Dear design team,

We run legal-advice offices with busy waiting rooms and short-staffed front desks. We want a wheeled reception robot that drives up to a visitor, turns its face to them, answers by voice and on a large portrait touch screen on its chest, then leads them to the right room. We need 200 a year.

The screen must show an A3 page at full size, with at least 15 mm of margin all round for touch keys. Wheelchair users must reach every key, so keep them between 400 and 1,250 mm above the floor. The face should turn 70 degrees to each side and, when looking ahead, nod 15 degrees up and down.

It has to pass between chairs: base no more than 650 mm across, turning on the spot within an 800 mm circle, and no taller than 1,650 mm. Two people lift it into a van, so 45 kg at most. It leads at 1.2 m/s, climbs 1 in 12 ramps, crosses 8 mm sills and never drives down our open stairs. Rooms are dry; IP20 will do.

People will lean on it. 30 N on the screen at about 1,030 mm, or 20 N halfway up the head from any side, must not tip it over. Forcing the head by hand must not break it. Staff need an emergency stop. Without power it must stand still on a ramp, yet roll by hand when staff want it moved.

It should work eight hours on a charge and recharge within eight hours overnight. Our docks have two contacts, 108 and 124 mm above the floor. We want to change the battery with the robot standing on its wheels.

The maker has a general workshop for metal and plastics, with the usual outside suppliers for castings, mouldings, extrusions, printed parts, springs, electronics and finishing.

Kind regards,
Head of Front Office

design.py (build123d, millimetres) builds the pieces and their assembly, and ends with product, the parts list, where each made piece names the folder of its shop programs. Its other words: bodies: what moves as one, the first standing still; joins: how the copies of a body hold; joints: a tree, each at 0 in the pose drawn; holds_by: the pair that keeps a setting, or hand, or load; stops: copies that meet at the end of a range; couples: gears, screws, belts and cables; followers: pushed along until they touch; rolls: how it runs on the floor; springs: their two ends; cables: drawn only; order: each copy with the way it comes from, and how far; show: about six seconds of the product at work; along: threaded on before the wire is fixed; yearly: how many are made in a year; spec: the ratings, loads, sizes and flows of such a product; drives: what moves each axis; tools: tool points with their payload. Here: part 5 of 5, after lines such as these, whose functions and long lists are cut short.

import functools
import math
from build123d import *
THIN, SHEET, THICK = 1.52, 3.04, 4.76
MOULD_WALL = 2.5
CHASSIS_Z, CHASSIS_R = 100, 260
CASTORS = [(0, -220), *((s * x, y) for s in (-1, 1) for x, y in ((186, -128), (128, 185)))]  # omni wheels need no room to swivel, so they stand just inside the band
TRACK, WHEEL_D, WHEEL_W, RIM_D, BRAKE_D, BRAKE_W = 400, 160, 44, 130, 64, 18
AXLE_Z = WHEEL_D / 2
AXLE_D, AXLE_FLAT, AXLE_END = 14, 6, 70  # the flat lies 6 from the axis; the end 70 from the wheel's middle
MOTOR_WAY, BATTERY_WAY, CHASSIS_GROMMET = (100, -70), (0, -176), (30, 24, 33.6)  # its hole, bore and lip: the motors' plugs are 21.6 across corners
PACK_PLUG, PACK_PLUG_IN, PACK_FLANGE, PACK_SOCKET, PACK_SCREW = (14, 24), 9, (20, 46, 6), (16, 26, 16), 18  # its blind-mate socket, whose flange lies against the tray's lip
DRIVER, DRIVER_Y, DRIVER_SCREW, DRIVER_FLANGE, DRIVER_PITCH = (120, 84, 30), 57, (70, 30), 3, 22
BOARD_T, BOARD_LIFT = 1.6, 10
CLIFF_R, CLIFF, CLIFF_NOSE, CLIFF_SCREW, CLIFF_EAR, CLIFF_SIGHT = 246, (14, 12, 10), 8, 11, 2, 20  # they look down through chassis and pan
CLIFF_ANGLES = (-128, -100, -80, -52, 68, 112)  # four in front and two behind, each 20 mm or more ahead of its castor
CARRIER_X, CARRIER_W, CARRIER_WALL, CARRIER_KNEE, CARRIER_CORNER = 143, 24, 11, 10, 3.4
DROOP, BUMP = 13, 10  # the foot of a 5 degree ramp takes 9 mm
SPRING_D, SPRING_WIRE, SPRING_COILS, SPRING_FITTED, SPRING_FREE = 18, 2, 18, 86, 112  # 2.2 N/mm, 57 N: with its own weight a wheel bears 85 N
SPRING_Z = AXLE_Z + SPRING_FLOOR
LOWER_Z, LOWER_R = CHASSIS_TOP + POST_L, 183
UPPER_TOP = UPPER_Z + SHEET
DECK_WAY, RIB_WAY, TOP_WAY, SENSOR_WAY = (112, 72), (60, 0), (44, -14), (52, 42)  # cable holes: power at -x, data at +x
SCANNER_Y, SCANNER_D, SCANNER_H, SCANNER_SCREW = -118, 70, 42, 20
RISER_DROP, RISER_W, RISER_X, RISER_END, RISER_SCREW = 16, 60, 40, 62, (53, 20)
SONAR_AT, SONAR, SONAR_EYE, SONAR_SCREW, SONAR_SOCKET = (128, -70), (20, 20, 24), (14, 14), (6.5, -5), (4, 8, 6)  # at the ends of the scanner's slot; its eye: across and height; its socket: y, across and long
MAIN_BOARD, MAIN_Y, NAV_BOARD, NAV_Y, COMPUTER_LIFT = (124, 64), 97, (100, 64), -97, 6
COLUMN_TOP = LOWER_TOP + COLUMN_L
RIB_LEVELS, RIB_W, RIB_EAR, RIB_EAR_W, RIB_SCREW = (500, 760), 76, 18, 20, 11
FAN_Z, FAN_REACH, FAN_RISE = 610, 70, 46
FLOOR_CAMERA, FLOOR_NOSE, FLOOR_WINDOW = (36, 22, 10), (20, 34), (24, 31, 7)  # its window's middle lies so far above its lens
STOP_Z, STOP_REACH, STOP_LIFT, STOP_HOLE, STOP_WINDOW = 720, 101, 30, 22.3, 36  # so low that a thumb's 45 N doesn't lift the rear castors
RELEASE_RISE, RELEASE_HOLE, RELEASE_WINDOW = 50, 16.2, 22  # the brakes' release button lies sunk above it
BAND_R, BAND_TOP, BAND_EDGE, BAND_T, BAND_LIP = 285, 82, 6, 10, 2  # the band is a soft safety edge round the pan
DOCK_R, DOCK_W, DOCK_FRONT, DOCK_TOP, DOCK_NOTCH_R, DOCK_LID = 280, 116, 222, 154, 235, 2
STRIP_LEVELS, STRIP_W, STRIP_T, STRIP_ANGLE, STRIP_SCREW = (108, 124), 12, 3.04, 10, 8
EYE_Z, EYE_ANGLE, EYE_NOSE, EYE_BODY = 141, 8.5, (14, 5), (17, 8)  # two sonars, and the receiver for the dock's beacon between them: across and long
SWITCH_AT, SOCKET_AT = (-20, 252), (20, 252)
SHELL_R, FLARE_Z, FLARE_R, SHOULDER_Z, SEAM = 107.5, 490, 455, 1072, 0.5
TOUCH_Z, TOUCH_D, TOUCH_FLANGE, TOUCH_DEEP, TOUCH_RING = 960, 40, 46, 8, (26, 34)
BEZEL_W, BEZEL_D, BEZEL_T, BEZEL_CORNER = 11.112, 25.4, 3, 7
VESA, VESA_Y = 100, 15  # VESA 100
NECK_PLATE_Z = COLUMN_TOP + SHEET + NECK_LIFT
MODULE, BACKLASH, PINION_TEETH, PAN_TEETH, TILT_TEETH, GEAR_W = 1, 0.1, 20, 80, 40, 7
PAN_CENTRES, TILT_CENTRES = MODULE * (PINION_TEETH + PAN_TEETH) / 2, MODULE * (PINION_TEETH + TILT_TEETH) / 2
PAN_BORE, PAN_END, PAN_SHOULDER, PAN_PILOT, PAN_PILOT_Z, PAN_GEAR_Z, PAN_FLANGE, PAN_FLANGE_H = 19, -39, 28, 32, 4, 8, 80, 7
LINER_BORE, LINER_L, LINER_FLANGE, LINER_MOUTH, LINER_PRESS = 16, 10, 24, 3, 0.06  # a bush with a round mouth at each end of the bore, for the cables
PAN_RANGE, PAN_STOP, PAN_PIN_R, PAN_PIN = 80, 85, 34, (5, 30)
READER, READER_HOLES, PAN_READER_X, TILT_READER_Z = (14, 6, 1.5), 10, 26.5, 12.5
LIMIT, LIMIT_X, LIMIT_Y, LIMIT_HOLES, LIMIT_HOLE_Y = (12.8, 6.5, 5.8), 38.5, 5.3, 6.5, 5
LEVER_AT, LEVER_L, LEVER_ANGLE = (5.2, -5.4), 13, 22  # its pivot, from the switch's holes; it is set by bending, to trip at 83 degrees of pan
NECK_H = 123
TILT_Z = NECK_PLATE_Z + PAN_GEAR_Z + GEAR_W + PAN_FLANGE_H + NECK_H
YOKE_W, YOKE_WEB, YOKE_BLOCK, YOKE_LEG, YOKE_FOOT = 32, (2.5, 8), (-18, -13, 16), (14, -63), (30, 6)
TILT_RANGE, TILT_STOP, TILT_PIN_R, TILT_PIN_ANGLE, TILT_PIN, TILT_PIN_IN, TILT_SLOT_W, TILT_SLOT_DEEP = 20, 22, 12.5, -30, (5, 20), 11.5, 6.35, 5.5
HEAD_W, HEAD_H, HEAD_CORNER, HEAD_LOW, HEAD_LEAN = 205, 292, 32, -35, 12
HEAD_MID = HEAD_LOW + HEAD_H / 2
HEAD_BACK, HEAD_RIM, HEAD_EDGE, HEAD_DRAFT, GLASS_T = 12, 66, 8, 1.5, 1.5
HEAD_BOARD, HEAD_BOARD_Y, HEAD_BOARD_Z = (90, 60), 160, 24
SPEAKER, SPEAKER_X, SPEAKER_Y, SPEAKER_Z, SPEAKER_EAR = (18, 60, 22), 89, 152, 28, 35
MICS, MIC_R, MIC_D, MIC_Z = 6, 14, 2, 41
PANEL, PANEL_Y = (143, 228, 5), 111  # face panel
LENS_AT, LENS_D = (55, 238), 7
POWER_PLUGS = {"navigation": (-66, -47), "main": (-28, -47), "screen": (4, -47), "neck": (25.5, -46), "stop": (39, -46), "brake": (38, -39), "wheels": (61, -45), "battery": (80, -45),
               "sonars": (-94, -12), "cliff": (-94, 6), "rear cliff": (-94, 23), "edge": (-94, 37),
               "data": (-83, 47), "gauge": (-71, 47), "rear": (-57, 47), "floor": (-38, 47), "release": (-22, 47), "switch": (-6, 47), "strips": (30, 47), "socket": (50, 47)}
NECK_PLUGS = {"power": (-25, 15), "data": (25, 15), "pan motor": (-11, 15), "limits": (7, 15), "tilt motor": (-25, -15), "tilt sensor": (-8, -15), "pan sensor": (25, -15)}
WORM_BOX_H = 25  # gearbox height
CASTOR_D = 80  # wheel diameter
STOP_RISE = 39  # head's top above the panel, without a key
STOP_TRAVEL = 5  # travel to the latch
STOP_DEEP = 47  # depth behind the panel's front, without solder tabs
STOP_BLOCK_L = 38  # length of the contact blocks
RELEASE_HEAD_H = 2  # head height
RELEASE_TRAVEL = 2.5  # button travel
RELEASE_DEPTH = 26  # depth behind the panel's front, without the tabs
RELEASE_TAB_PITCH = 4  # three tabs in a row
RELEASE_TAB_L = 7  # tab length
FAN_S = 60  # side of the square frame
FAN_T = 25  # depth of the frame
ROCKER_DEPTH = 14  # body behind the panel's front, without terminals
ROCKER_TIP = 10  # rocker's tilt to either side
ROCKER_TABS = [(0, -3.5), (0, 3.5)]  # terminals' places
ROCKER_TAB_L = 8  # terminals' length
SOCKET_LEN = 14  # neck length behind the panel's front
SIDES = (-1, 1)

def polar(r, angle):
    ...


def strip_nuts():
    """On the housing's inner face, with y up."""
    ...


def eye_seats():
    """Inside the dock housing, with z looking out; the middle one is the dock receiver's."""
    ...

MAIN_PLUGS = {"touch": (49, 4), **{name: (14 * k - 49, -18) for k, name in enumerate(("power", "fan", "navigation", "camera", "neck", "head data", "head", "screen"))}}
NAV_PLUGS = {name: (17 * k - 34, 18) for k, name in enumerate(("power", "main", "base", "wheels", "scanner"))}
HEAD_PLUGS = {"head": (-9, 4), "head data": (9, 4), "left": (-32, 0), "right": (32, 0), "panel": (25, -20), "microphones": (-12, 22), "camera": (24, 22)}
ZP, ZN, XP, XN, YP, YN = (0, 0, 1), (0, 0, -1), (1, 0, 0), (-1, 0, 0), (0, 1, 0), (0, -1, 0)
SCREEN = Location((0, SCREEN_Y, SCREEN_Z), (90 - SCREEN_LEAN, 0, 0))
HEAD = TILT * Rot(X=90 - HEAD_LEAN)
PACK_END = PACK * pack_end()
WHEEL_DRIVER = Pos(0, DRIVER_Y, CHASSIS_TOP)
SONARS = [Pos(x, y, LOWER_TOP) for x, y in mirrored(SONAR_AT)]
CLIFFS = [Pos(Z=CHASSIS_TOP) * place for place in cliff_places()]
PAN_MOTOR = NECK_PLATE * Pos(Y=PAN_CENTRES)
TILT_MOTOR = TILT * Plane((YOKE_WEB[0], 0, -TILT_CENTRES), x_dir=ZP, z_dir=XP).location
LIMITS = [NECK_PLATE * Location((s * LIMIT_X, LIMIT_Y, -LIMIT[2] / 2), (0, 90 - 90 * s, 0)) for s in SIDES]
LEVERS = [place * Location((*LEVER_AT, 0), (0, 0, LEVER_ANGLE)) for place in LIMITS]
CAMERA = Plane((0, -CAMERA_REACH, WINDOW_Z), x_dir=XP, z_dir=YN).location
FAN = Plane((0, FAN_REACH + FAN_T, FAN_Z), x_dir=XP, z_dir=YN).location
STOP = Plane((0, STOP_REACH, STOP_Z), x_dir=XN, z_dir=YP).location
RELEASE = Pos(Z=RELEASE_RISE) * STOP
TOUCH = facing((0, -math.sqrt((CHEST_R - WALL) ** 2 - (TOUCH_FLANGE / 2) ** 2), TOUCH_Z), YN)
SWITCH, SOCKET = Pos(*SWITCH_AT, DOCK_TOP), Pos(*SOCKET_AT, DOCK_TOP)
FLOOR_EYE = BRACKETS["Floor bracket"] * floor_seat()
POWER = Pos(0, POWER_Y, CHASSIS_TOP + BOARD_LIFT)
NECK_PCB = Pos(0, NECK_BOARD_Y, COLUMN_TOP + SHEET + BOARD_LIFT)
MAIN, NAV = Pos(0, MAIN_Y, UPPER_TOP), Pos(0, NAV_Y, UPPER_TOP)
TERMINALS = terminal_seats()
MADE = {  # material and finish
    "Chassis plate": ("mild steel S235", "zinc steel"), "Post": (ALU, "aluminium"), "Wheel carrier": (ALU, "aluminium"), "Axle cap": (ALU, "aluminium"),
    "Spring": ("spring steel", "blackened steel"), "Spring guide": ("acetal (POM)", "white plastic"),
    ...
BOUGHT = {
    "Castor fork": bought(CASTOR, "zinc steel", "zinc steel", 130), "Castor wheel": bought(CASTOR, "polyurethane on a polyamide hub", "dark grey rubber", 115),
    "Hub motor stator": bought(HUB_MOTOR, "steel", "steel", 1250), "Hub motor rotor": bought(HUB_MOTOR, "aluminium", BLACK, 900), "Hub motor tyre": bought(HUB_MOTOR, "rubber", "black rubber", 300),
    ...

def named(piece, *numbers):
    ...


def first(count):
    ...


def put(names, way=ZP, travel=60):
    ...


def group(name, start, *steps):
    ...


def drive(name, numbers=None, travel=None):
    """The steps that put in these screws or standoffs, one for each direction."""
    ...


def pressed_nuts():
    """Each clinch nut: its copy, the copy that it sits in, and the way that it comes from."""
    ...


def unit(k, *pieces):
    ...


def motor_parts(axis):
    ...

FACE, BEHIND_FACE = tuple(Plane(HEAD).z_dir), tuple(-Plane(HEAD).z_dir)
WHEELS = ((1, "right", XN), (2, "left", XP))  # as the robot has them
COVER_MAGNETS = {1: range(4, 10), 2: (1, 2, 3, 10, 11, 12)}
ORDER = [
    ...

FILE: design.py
    group("dock", "Dock housing", put(named("Charging strip", 1, 2), YP), *drive("Strip screw"), *(put(named("Strip nut", k, k + 2), Plane(strip_nuts()[k - 1]).z_dir) for k in (1, 2)),
          *(put(named(piece, 1, 2), Plane(TERMINALS[0]).z_dir) for piece in ("Ring terminal", "Terminal washer", "Lock washer")), *drive("Terminal screw"),
          *(put(name, -Plane(place).z_dir, 70) for name, place in zip(("Rear sonar-1", "Dock receiver-1", "Rear sonar-2"), eye_seats())),
          put(["Main switch body", "Main switch rocker"]), put(["Charge socket body", "Charge socket contacts"]), put("Charge socket nut", ZN, 30)),
    put("@dock", YP, 120), *drive("Dock screw"), put("Service hatch", YP, 160), *drive("Hatch screw"),
]


def cable(d, finish, *stops):
    """Each stop is a point and a direction, with its body in front if that isn't the frame."""
    return {"d": d, "finish": f"{finish} rubber", "through": [[stop[0] if len(stop) == 3 else "frame", [round(v, 2) for v in stop[-2]], [round(v, 3) for v in Vector(stop[-1]).normalized()]] for stop in stops]}


def spot(place, x, y, z):
    return tuple((place * Pos(x, y, z)).position)


def on_power(name, way=ZP, aside=(0, 0)):
    return spot(POWER * Pos(*aside), *POWER_PLUGS[name], BOARD_T + 0.5), way


def on_neck_board(name, way=ZP):
    return spot(NECK_PCB, *NECK_PLUGS[name], BOARD_T + 0.5), way


def on_main(name, way=ZP):
    return spot(MAIN, *MAIN_PLUGS[name], COMPUTER_LIFT + BOARD_T + 7), way


def on_nav(name, way=ZP):
    return spot(NAV, *NAV_PLUGS[name], COMPUTER_LIFT + BOARD_T + 7), way


def on_driver(k):
    return spot(WHEEL_DRIVER, DRIVER_PITCH * (k - 2), 0, DRIVER[2] + 8), ZN


def on_cliff(k, side, way):
    """The lead runs from sensor to sensor."""
    return spot(CLIFFS[k], side * 4, 0, CLIFF[2]), way


def in_head(x, y, z, way):
    return "head", spot(HEAD, x, y, z), tuple((HEAD * Pos(*way)).position - HEAD.position)


def on_head_board(name, way=ZP, aside=0):
    x, y = HEAD_PLUGS[name]
    return in_head(x, y + HEAD_BOARD_Y + aside, HEAD_BOARD_Z + BOARD_T + 7, way)


def through(way, side, angle, low, top):
    """Up through a grommet, at its place in the bundle."""
    dx, dy = polar(4.2, angle)
    return [((side * way[0] + dx, way[1] + dy, z), ZP) for z in (low - 6, top + 6)]


def up_from_base(name, k):
    x = POWER_PLUGS[name][0]
    return [on_power(name), ((x - 20 - 2 * k, 96 - 6 * k, 156 + 4 * k), (-1, -0.4, 0.1)), *through(DECK_WAY, -1, 72 * k, LOWER_Z - 10, UPPER_TOP)]


def down_to_base(name, angle):
    return [on_nav(name), ((62, -45, 325 + angle / 30), (0.7, 1, 0)), ((98, 35, 318 + angle / 30), (0.4, 1, -0.2)), *((point, ZN) for point, _ in through(DECK_WAY, 1, angle, LOWER_Z, UPPER_TOP)[::-1])]


def past_ribs(side, angle, count=2):
    return [stop for z in RIB_LEVELS[:count] for stop in through(RIB_WAY, side, angle, z, z + THIN)]


def to_neck(side, angle):
    return [*past_ribs(side, angle), *through(TOP_WAY, side, angle, COLUMN_TOP, COLUMN_TOP + SHEET - 3)]


def to_screen(side):
    return [*past_ribs(side, 270, 1), ((side * 10, -58, 770), ZP), ((side * 10, -108, 828), FACE), (spot(SCREEN, side * 10, VESA_Y, -BEZEL_D - 6), FACE)]


def up_the_spindle(x, y):
    """It lies loose in the liners, and is tied next at the yoke."""
    return [((x, y, NECK_PLATE_Z + PAN_END - LINER_MOUTH), ZP), ("neck", (x, y, TILT_Z - NECK_H + LINER_MOUTH), ZP)]


def into_head(name, x):
    plug = HEAD_PLUGS[name][0]
    return [("neck", (x, -21, TILT_Z - 84), ZP), ("neck", (x, -21, TILT_Z + 8), ZP), in_head(x, 60, 26, YP), in_head(plug, 100, 27, (0, 1, 0.1)), in_head(plug, 145, 53, YP), on_head_board(name, ZN)]


# Supply rails, all from the power board:
#   battery 25.6 V (29.2 V on charge); strips and socket charge it with 4 A through a diode each, so they are dead when bare, and a 7.5 A fuse
#   drives 25.6 V, 30 A fuse, two 40 A relays in series, the second closed after a resistor has charged the driver: 2 x 6.5 A at rated torque, 2 x 18 A for 2 s at peak, and 2 x 0.4 A for the brakes
#   brake release 25.6 V, 0.8 A, ahead of the main switch and the relays: a 1.5 A fuse, the release button, the wheel driver's release input
#   main switch, 7.5 A fuse: three 3 A converters (3.3 A in, together), and behind a 2 A fuse and the stop button the neck board (2 x 0.65 A stalled) and both relay coils
#   12 V, 2.4 A: screen; 12 V, 1.8 A and 2.6 A in loud speech: main computer, and from it the fan, the depth camera, the touch button and the head board
#   5 V, 2.2 A: navigation computer with the scanner, the floor camera and the base's sensors
# Stop button: one contact cuts the head's motors and both relay coils at once; the other opens the wheel driver's stop input. Without current the brakes' springs hold the wheels, on a ramp too.
# Release button: while it is held, both brakes are lifted and the relays stay open, so that the robot rolls by hand, stopped or switched off. The robot shuts down with a twentieth of its charge left
# for that, and a charger feeds the button too.
# The power board's controller leaves the relays off after a stop until the navigation computer asks for a reset, and while a plug is in the charge socket; it tries both relays for a weld before it
# closes them. It reads the pack's gauge, the voltage on the strips, the four sonars and the dock receiver, and reports by a serial lead.
# Stairs and feet: the floor camera sees the floor from 30 mm before the band to 1.5 m ahead. At a hole, a step or a thing within 1.4 m its warning slows the robot to 0.15 m/s; within 1.1 m, or if it
# falls silent, the controller opens the relays, unless the driver's low-speed output is on. From 1.2 m/s the robot stops in 0.5 m, and in 0.8 m down a ramp. The driver never reverses faster than
# 0.15 m/s, from which it stops in 15 mm. Each of the six cliff sensors opens the relays at any speed, and so does the safety edge, pressed or with a broken lead.
# The wheel driver runs both hub motors, lifts their brakes and reads their Hall sensors and encoders, through one cable each; the navigation computer commands it by CAN.
# The neck board has an H-bridge for each worm motor and inputs for both angle sensors and the limit switches; the main computer commands it by a 5 V USB serial lead. The worms hold the head.
# The head board serves the face panel and its touch sensor, camera, microphones and speakers. Its two leads end in crimp housings 6 x 3 mm, which pass the grommets and the pan shaft's bore.
# The four leads through the pan shaft are rated for a twist of 360 degrees a metre. Each lies in a slack loop under the shaft, and is tied only before that loop and at the yoke, 225 mm or more apart;
# the points between show how they lie.
# No two sockets on the power board or on the neck board take the same plug. A cable of several cores is drawn as one, without its plugs and the ties beside each grommet
CABLES = [
    cable(7, "red", (spot(PACK_END, 4, 0, PACK_FLANGE[2] + PACK_SOCKET[2]), YN), ((4, BATTERY_WAY[1], CHASSIS_Z), ZP), ((30, -105, 146), (0.5, 1, 0)), ((78, 40, 150), (0.1, 1, 0)), ((81, 83, 158), (0, 1, -0.2)),
          on_power("battery", ZN)),
    cable(3, "white", (spot(PACK_END, -4, 0, PACK_FLANGE[2] + PACK_SOCKET[2]), YN), ((-4, BATTERY_WAY[1], CHASSIS_Z), ZP), ((-30, -110, 128), (-0.6, 1, 0)), ((-70, 10, 126), (-0.1, 1, 0)),
          ((-73, 150, 140), YP), ((-71, 190, 140), YP), on_power("gauge", ZN)),
    *(cable(2.5, "red", on_power("switch", aside=(math.copysign(2, y), 0)), ((-9 + y / 2, 218, 127), (-0.3, 1, 0)), ((-16 + y / 2, 240 + y, 120), (-0.4, 1, 0)), (spot(SWITCH, x, y, -ROCKER_DEPTH - ROCKER_TAB_L), ZP)) for x, y in ROCKER_TABS),
    cable(3, "red", on_power("socket"), ((43, 218, 130), (-0.6, 1, 0.2)), ((28, 240, 120), (-0.7, 1, 0.1)), (spot(SOCKET, 0, 0, -SOCKET_LEN - 4.5), ZP)),
    *(cable(2.5, colour, on_power("strips"), ((22 + 2 * k, 219 + 2 * k, 129), (-0.7, 1, 0)), ((-4 + 2 * k, 250, z + 1), (-0.6, 1, -0.1)), (spot(place, 6, 0, 9.5), tuple(-Plane(place).z_dir)))
      for k, (colour, z, place) in enumerate(zip(("black", "red"), STRIP_LEVELS, TERMINALS))),
    *(cable(2.5, "white", on_power("rear"), ((x, y, 141), way), (spot(place, 0, 0, -EYE_BODY[1]), tuple(Plane(place).z_dir)))
      for place, x, y, way in zip(eye_seats(), (0, -25, -44), (226, 228, 226), ((1, 0.2, 0), (1, 0.4, 0), (0.4, 1, 0)))),
    cable(3, "white", on_power("cliff"), ((-91, 140, 134), (0.1, -1, 0)), ((-84, 40, 120), YN), ((-84, -90, 120), (-0.2, -1, 0)), ((-135, -180, 130), (-0.8, -0.6, 0)), on_cliff(0, -1, ZN)),
    *(cable(3, "white", on_cliff(k, 1, ZP), ((*polar(CLIFF_R - 16, (a + b) / 2), 130), (*polar(1, (a + b) / 2 + 90), 0)), on_cliff(k + 1, -1, ZN))
      for k, (a, b) in enumerate(zip(CLIFF_ANGLES[:3], CLIFF_ANGLES[1:]))),
    cable(3, "white", on_power("rear cliff"), ((-88, 206, 132), (0.1, 1, 0)), on_cliff(5, -1, ZN)),
    cable(3, "white", on_power("rear cliff"), ((-70, 180, 150), XP), ((60, 192, 152), (1, 0.3, -0.1)), on_cliff(4, 1, ZN)),
    *(cable(1.5, colour, on_power("edge", aside=(0, s)), ((-104 + s, 214, 130 - s), (-0.3, 1, 0)), ((-110 + 1.25 * s, 236, 107), (-0.1, 0.5, -1)),
            ((*polar(BAND_R - BAND_T + 2, 113 - 0.3 * s), BAND_TOP - SEAM), (*polar(1, 113), -1))) for s, colour in zip(SIDES, ("brown", "white"))),
    cable(2.5, "white", on_power("sonars"), ((-92, 124, 142), (0.1, -1, 0.1)), ((-92, 20, 150), YN), ((-116, -46, 190), (-0.5, -0.7, 0.5)), (spot(SONARS[0], 0, SONAR_SOCKET[0], -SONAR_SOCKET[2]), ZP)),
    cable(2.5, "white", (spot(SONARS[0], 0, SONAR_SOCKET[0], -SONAR_SOCKET[2]), ZN), ((-100, -72, 195), XP), ((100, -72, 195), XP), (spot(SONARS[1], 0, SONAR_SOCKET[0], -SONAR_SOCKET[2]), ZP)),
    cable(7, "red", on_power("wheels"), ((41, 86, 177), (-0.7, -1, 0)), on_driver(3)),
    cable(3, "white", on_power("brake"), ((24, 97, 158), (-0.6, -1, 0.2)), on_driver(2)),
    *(cable(7, "black", (f"{side} carrier", (s * (TRACK / 2 - AXLE_END + 2), 0, AXLE_Z), (-s, 0, 0)), ((s * 97, -37, 69), YN), ((s * MOTOR_WAY[0], MOTOR_WAY[1], CHASSIS_Z), ZP),
            ((s * 84, -30, 166), (-s * 0.5, 1, 0.3)), ((s * 54, 28, 176), (-s * 0.4, 1, -0.1)), on_driver(2 + 2 * s)) for (_, side, _), s in zip(WHEELS, SIDES)),
    cable(4, "blue", *down_to_base("wheels", 0), ((80, 58, 196), (-1, -0.2, 0)), ((10, 52, 186), (-1, 0, -0.3)), on_driver(1)),
    cable(4, "blue", *down_to_base("base", 90), ((70, 118, 186), (-1, 0.6, 0)), ((-55, 192, 162), (-1, 0.6, -0.1)), on_power("data", ZN)),

    cable(4, "blue", *down_to_base("scanner", 225), ((106, 35, 198), YN), ((100, -32, 206), (-0.3, -1, 0.1)), ((25, -58, 214), XN), ((0, SCANNER_Y + SCANNER_D / 2 + 4, LOWER_Z - RISER_DROP + 6), YN)),
    cable(4, "yellow", *up_from_base("main", 1), ((-78, 76, 306), XP), on_main("power", ZN)),
    cable(4, "yellow", *up_from_base("navigation", 0), ((-96, 28, 316), (0.4, -1, 0.1)), ((-52, -58, 322), (0.8, -1, 0)), on_nav("power", ZN)),
    cable(4.5, "red", *up_from_base("screen", 2), *to_screen(-1)),
    cable(4, "red", *up_from_base("stop", 4), *past_ribs(-1, 30, 1), ((-46, 55, STOP_Z), ZP), ((-24, 62, STOP_Z + 39), XP), (spot(STOP, 5, STOP_BLOCK_L / 2, 8 - STOP_DEEP), ZN)),
    *(cable(1.6, colour, on_power("release", aside=(1.25 * s, 0)), ((-36 + s, 184, 175), (-0.4, -1, 0)), ((-92 + s, 90, 184 - s), (-0.6, -1, 0.3)), *(((s - DECK_WAY[0], DECK_WAY[1], z), ZP) for z in (LOWER_Z - 16, UPPER_TOP + 6)),
            *(((s - RIB_WAY[0], RIB_WAY[1], RIB_LEVELS[0] + z), ZP) for z in (-6, 8)), ((-54 + s, 52, STOP_Z + 10), ZP), ((-22, 50 + s, STOP_Z + RELEASE_RISE), XP),
            (spot(RELEASE, (1 + s) * RELEASE_TAB_PITCH / 2, 0, -RELEASE_DEPTH - RELEASE_TAB_L), YP)) for s, colour in zip(SIDES, ("red", "orange"))),
    cable(3, "white", (spot(FLOOR_EYE, 0, -FLOOR_CAMERA[1] / 2, FLOOR_CAMERA[2] / 2), tuple(-Plane(FLOOR_EYE).y_dir)), ((20, -58, 510), (0.6, 0.1, -1)), ((66, -30, 420), (0.3, 0.7, -1)),
          *((point, ZN) for point, _ in through(DECK_WAY, 1, 158, LOWER_Z, UPPER_TOP)[::-1]), ((66, 106, 193), (-1, 0.7, 0.1)), ((-16, 184, 164), (-1, 0.8, -0.4)), on_power("floor", ZN)),
    cable(2.5, "black", on_main("touch"), ((74, 60, 340), (0, -0.6, 1)), ((60, -56, 500), ZP), ((48, -62, 900), ZP), ((20, -76, TOUCH_Z - 8), (-1, -0.1, 0.4)), (spot(TOUCH, 0, 0, -TOUCH_DEEP), YN)),
    cable(4.5, "red", *up_from_base("neck", 3), *to_neck(-1, 150), ((-42, 28, 1020), (0.2, 1, 0)), on_neck_board("power", ZN)),
    cable(4, "blue", on_main("navigation"), ((-42, 42, 335), (-0.2, -1, 0)), ((-42, -42, 335), (0.3, -1, 0)), on_nav("main", ZN)),
    cable(2.5, "black", on_main("fan"), ((0, FAN_REACH + FAN_T - 1, 520), ZP), (spot(FAN, 0, -FAN_S / 2 - 12, 0.6), ZP)),
    cable(4, "black", on_main("camera"), ((38, 25, 375), (0.2, -1, 0.3)), ((30, -36, 390), (-0.7, -1, 0)), (spot(CAMERA, 0, 0, -SHEET - 2), YN), (spot(CAMERA, 0, 0, 0), YN)),
    cable(6, "black", on_main("screen"), *to_screen(1)),
    cable(4, "blue", on_main("neck"), *to_neck(1, 90), ((42, 28, 1020), (-0.2, 1, 0)), on_neck_board("data", ZN)),
    cable(5, "black", on_main("head"), *to_neck(1, 190), ((35, -35, 1008), (-0.3, -1, 0.2)), ((2, -60, 997), (-1, 0.2, -0.3)), ((-20, -20, 989), (0.3, 1, 0.3)),
          *up_the_spindle(-4.4, -1.4), *into_head("head", -9)),
    cable(4, "grey", on_main("head data"), *to_neck(1, 350), ((40, -38, 1007), (-0.4, -1, 0.3)), ((2, -64, 1010), (-1, 0.2, -0.1)), ((-12, -23, 996), (0.6, 1, 0)),
          *up_the_spindle(0.2, -4.8), *into_head("head data", -3)),
    cable(3, "red", on_neck_board("pan motor"), ((-40, 61, 1018), (-1, 0, 0.3)), (spot(PAN_MOTOR, -68, 8, -WORM_BOX_H / 2 - 1.4), ZP)),
    *(cable(2.5, "white", on_neck_board("limits"), ((s * LIMIT_X, 32, 1026), (0, -0.4, 1)), (spot(LIMITS[s > 0], 0, 4.5, 0), YN)) for s in SIDES),
    cable(2, "white", on_neck_board("pan sensor"), ((*SENSOR_WAY, NECK_PLATE_Z - 5), ZP), ((*SENSOR_WAY, NECK_PLATE_Z + 7), ZP), ((54, 30, NECK_PLATE_Z + 17), YN), ((44, 8, NECK_PLATE_Z + 5.5), (-1, -0.5, 0)),
          ((PAN_READER_X + 3, 2, NECK_PLATE_Z + 5), XN)),
    cable(3, "red", on_neck_board("tilt motor"), ((-37, 18, 1009), (-0.6, -1, 0)), ((-57, -10, 1002), (0.2, -1, -0.4)), ((-23, -15, 989), (0.8, 1, -0.1)),
          *up_the_spindle(-3, 3.8), ("neck", spot(TILT_MOTOR, -70.5, -8, -WORM_BOX_H / 2), ZP)),
    cable(2.5, "white", on_neck_board("tilt sensor"), ((3, 20, 1007), (1, -0.7, 0)), ((33, -2, 1005), (0, -1, -0.2)), ((10, -19, 991), (-1, 0.3, 0)),
          *up_the_spindle(1.5, 4.2), ("neck", (-3, 21, TILT_Z - 84), ZP), ("neck", (-3, 21, TILT_Z + 2), ZP), ("neck", (2, 9, TILT_Z + 23), (0.6, -1, 0)),
          ("neck", (YOKE_WEB[1] + 1.5, 0, TILT_Z + TILT_READER_Z + 3), ZN)),
    cable(1, "white", on_head_board("panel"), in_head(10, PANEL_Y, HEAD_RIM + MOULD_WALL - PANEL[2] - 3, ZP)),
    cable(2, "black", on_head_board("camera"), in_head(*LENS_AT, HEAD_RIM - 4, ZP)),
    cable(3, "black", on_head_board("microphones"), in_head(-10, 198, 46, YP), in_head(0, HEAD_LOW + HEAD_H - 7, MIC_Z, YP)),
    *(cable(1.5, colour, on_head_board(name, aside=y), in_head(s * 46, 158 + y, 45, (s, 0, 0)), in_head(s * (SPEAKER_X - SPEAKER[0] / 2), SPEAKER_Y + 3 * y, 40, (s, 0, 0)))
      for s, name in zip(SIDES, ("left", "right")) for y, colour in ((1.25, "red"), (-1.25, "black"))),
]

product = {
    "name": "Reception robot with chest screen",
    "yearly": 200,
    "pieces": {**{name: {"folder": name.lower().replace(" ", "_").replace("-", "_"), "material": material, "finish": finish} for name, (material, finish) in MADE.items()}, **BOUGHT},
    "bodies": {
        "frame": ["Chassis plate-1"],
        **{f"{side} carrier": [*unit(k, "Wheel carrier", "Axle cap", "Hub motor stator"), *named("Linear bush", 2 * k - 1, 2 * k), *named("Axle screw", 2 * k - 1, 2 * k),
                               *named("Bush circlip", *range(4 * k - 3, 4 * k + 1))] for k, side, _ in WHEELS},
        **{f"{side} wheel": unit(k, "Hub motor rotor", "Hub motor tyre") for k, side, _ in WHEELS},
        **{f"castor wheel {k}": [f"Castor wheel-{k}"] for k in first(5)},
        "neck": [*unit(1, "Pan shaft", "Pan sleeve", "Pan circlip", "Pan gear", "Pan stop pin", "Pan ring magnet", "Neck yoke", "Tilt stop pin", "Neck front", "Neck back", "Neck shroud", "Shroud screw"), *motor_parts("Tilt")[:3], "Angle sensor-2",
                 *named("Pan bearing inner", 1, 2), *named("Pan liner", 1, 2), *named("Tilt bearing outer", 1, 2), *named("Gear screw", 1, 2, 3), *named("Yoke screw", 1, 2), *named("Tilt motor screw", *first(4)),
                 *named("Reader screw", 3, 4), *named("Neck screw", *first(4))],
        **{f"{axis.lower()} pinion": [*unit(1, f"{axis} motor shaft", f"{axis} disc spring"), *unit(k, "Clutch hub", "Set screw", "Pinion", "Clutch nut")] for k, axis in enumerate(("Pan", "Tilt"), 1)},
        "head": [*unit(1, "Tilt shaft", "Tilt hub", "Tilt shim", "Wave washer", "Tilt ring magnet", "Tilt gear", "Head seat", "Head back", "Head frame", "Face glass", "Face panel", "Face camera", "Head board", "Microphone ring"),
                 *(name for piece in ("Tilt bearing inner", "Spring pin", "Speaker") for name in named(piece, 1, 2)),
                 *(name for piece in ("Ear screw", "Seat screw", "Head board screw", "Speaker screw") for name in named(piece, *first(4))), *named("Head screw", *first(6))],
        "fan rotor": ["Fan rotor-1"], "stop button": ["Stop button head-1"], "release button": ["Release button key-1"], "rocker": ["Main switch rocker-1"], **{f"limit lever {k}": [f"Limit lever-{k}"] for k in (1, 2)},
    },
    "joins": [
        *([f"Seat pin-{k}", "Column-1", "press"] for k in first(6)), *([f"Battery pad-{k}", "Chassis plate-1" if k <= 4 else "Battery-1", "glue"] for k in first(6)),
        ["Main switch body-1", "Dock housing-1", "snap"], *([name, "Dock housing-1", "glue"] for name in ("Rear sonar-1", "Rear sonar-2", "Dock receiver-1")),
        *([f"Chassis grommet-{k}", "Chassis plate-1", "snap"] for k in (1, 2, 3)), ["Safety edge-1", "Bumper pan-1", "glue"],
        *([f"Deck grommet-{k}", f"{plate}-1", "snap"] for k, plate in enumerate(("Lower deck", "Lower deck", "Upper deck", "Upper deck", "Column plate", "Column plate", "Neck plate"), 1)),
        *([f"Rib grommet-{k}", f"Shell rib-{(k + 1) // 2}", "snap"] for k in first(4)),
        *([f"Skirt cover-{k}", "Skirt-1", "glue"] for k in (1, 2)), ["Chest panel-1", "Column front-1", "glue"], *([name, "Chest panel-1", "glue"] for name in ("Chest window-1", "Touch button-1")),
        *([f"Magnet-{n}", f"Side cover-{k}", "glue"] for k, numbers in COVER_MAGNETS.items() for n in numbers),
        *([f"Magnet-{3 * k + n + 1}", f"Shell rib-{n}" if n else f"Flare bracket-{k + 1}", "magnet"] for k in range(4) for n in range(3)),
        *([f"Pan liner-{k}", "Pan shaft-1", "press"] for k in (1, 2)),
        *([f"Tilt bearing outer-{k}", "Neck yoke-1", "press"] for k in (1, 2)),
        *([f"Tilt bearing inner-{k}", "Tilt shaft-1", "glue"] for k in (1, 2)),  # a medium retaining compound, which cures under the wave washer's preload
        ["Pan stop pin-1", "Pan shaft-1", "press"], ["Tilt stop pin-1", "Neck yoke-1", "press"], *([f"Spring pin-{k}", "Tilt shaft-1", "press"] for k in (1, 2)),
        *([nut, plate, "press"] for nut, plate, _ in pressed_nuts()), *([f"Rivet nut-{k}", "Skirt-1", "crimp"] for k in first(4)),
        ["Pan ring magnet-1", "Pan shaft-1", "glue"], ["Tilt ring magnet-1", "Tilt shaft-1", "glue"],
        ["Main computer sink-1", "Main computer-1", "glue"], ["Navigation computer sink-1", "Navigation computer-1", "glue"],
        ["Face glass-1", "Head frame-1", "glue"], ["Face panel-1", "Face glass-1", "glue"], ["Face camera-1", "Head frame-1", "glue"], ["Microphone ring-1", "Head back-1", "glue"],
    ],
    "joints": [
        *({"name": f"{side} suspension", "type": "slide", "on": "frame", "moves": f"{side} carrier", "at": [way[0] * CARRIER_X, 0, AXLE_Z], "axis": ZP, "range": [-DROOP, BUMP], "holds_by": "load"}
          for _, side, way in WHEELS),
        *({"name": f"{side} wheel", "type": "hinge", "on": f"{side} carrier", "moves": f"{side} wheel", "at": [way[0] * TRACK / 2, 0, AXLE_Z], "axis": XP} for _, side, way in WHEELS),
        *({"name": f"castor wheel {k}", "type": "hinge", "on": "frame", "moves": f"castor wheel {k}", "at": [x, y, CASTOR_D / 2], "axis": XP} for k, (x, y) in enumerate(CASTORS, 1)),
        {"name": "pan", "type": "hinge", "on": "frame", "moves": "neck", "at": [0, 0, NECK_PLATE_Z], "axis": ZP, "range": [-PAN_RANGE, PAN_RANGE]},
        {"name": "pan pinion", "type": "hinge", "on": "frame", "moves": "pan pinion", "at": [0, PAN_CENTRES, NECK_PLATE_Z], "axis": ZP},
        {"name": "tilt", "type": "hinge", "on": "neck", "moves": "head", "at": [0, 0, TILT_Z], "axis": XP, "range": [-TILT_RANGE, TILT_RANGE]},
        {"name": "tilt pinion", "type": "hinge", "on": "neck", "moves": "tilt pinion", "at": [0, 0, TILT_Z - TILT_CENTRES], "axis": XP},
        *({"name": f"limit lever {k}", "type": "hinge", "on": "frame", "moves": f"limit lever {k}", "at": list(place.position), "axis": list(-Plane(place).z_dir), "range": [0, LEVER_ANGLE - 1]} for k, place in enumerate(LEVERS, 1)),
        {"name": "fan", "type": "hinge", "on": "frame", "moves": "fan rotor", "at": [0, FAN_REACH, FAN_Z], "axis": YP},
        {"name": "stop button", "type": "slide", "on": "frame", "moves": "stop button", "at": [0, STOP_REACH + STOP_RISE, STOP_Z], "axis": YN, "range": [0, STOP_TRAVEL], "holds_by": ["Stop button head-1", "Stop button body-1"]},
        {"name": "release button", "type": "slide", "on": "frame", "moves": "release button", "at": list(spot(RELEASE, 0, 0, RELEASE_HEAD_H)), "axis": YN, "range": [0, RELEASE_TRAVEL]},
        {"name": "main switch", "type": "hinge", "on": "frame", "moves": "rocker", "at": [*SWITCH_AT, DOCK_TOP], "axis": XN, "range": [0, 2 * ROCKER_TIP], "holds_by": ["Main switch rocker-1", "Main switch body-1"]},
    ],
    "stops": [stop for k, side, _ in WHEELS for stop in ({"joint": f"{side} suspension", "at": -DROOP, "between": [f"Wheel carrier-{k}", "Chassis plate-1"]},
                                                         {"joint": f"{side} suspension", "at": BUMP, "between": [f"Wheel carrier-{k}", f"Spring guide-{k}"]})],
    "couples": [{"follows": "pan pinion", "drive": "pan", "ratio": -PAN_TEETH / PINION_TEETH, "between": ["Pinion-1", "Pan gear-1"]},
                {"follows": "tilt pinion", "drive": "tilt", "ratio": -TILT_TEETH / PINION_TEETH, "between": ["Pinion-2", "Tilt gear-1"]}],
    "followers": [{"joint": f"limit lever {k}", "between": [f"Limit lever-{k}", "Pan stop pin-1"], "toward": -1} for k in (1, 2)],
    "springs": [{"copy": f"Spring-{k}", "from": [f"{side} carrier", [way[0] * CARRIER_X, 0, SPRING_Z]], "to": ["frame", [way[0] * CARRIER_X, 0, SPRING_Z + SPRING_FITTED]]} for k, side, way in WHEELS],
    # the head's hard stops lie beyond its ranges, at 85 and 22 degrees; its drives are the motors' torques through the spur pairs, less a tenth, and the tilt's peak is its clutch's
    # the controller nods only within 30 degrees of straight ahead, and steers by the screen's corners, which reach 60 mm past the band
    "drives": [*({"joint": f"{side} wheel", "by": unit(k, "Hub motor stator", "Hub motor rotor"), "rated": 3.5, "peak": 10, "speed": 860, "brake": True} for k, side, _ in WHEELS),
               {"joint": "pan", "by": ["Pan motor gearbox-1", "Pan motor shaft-1"], "rated": 1.0, "peak": 2.0, "speed": 72},
               {"joint": "tilt", "by": ["Tilt motor gearbox-1", "Tilt motor shaft-1"], "rated": 1.8, "peak": 2.6, "speed": 30}],
    "tools": [{"on": "Face glass-1", "at": list(spot(HEAD, *LENS_AT, HEAD_RIM + MOULD_WALL + GLASS_T)), "payload_kg": 0}],
    "rolls": {"along": YN, "wheels": [*([f"{side} wheel", f"Hub motor tyre-{k}"] for k, side, _ in WHEELS), *([f"castor wheel {k}", f"Castor wheel-{k}"] for k in first(5))]},
    "cables": CABLES,
    "order": ORDER,
    "show": [{"move": {"roll": 400}, "seconds": 1.5}, {"move": {"pan": -55}, "seconds": 1}, {"move": {"pan": 45, "tilt": -12}, "seconds": 1.5}, {"move": {"pan": 0, "tilt": 18}, "seconds": 1.2},
             {"move": {"tilt": 0, "roll": 0}, "seconds": 1.3}],
    "spec": {"size": [2 * BAND_R, 2 * BAND_R, 1470], "grams": 32000, "volts": 25.6, "watts": 64, "run_hours": 8, "ip": 20,
             "loads": [{"on": "Display-1", "newtons": 30, "way": YP, "at": list(spot(SCREEN, 0, 200, 0))}, {"on": "Face glass-1", "newtons": 20, "way": YP, "at": list(spot(HEAD, 0, HEAD_MID, 70))}]},
}
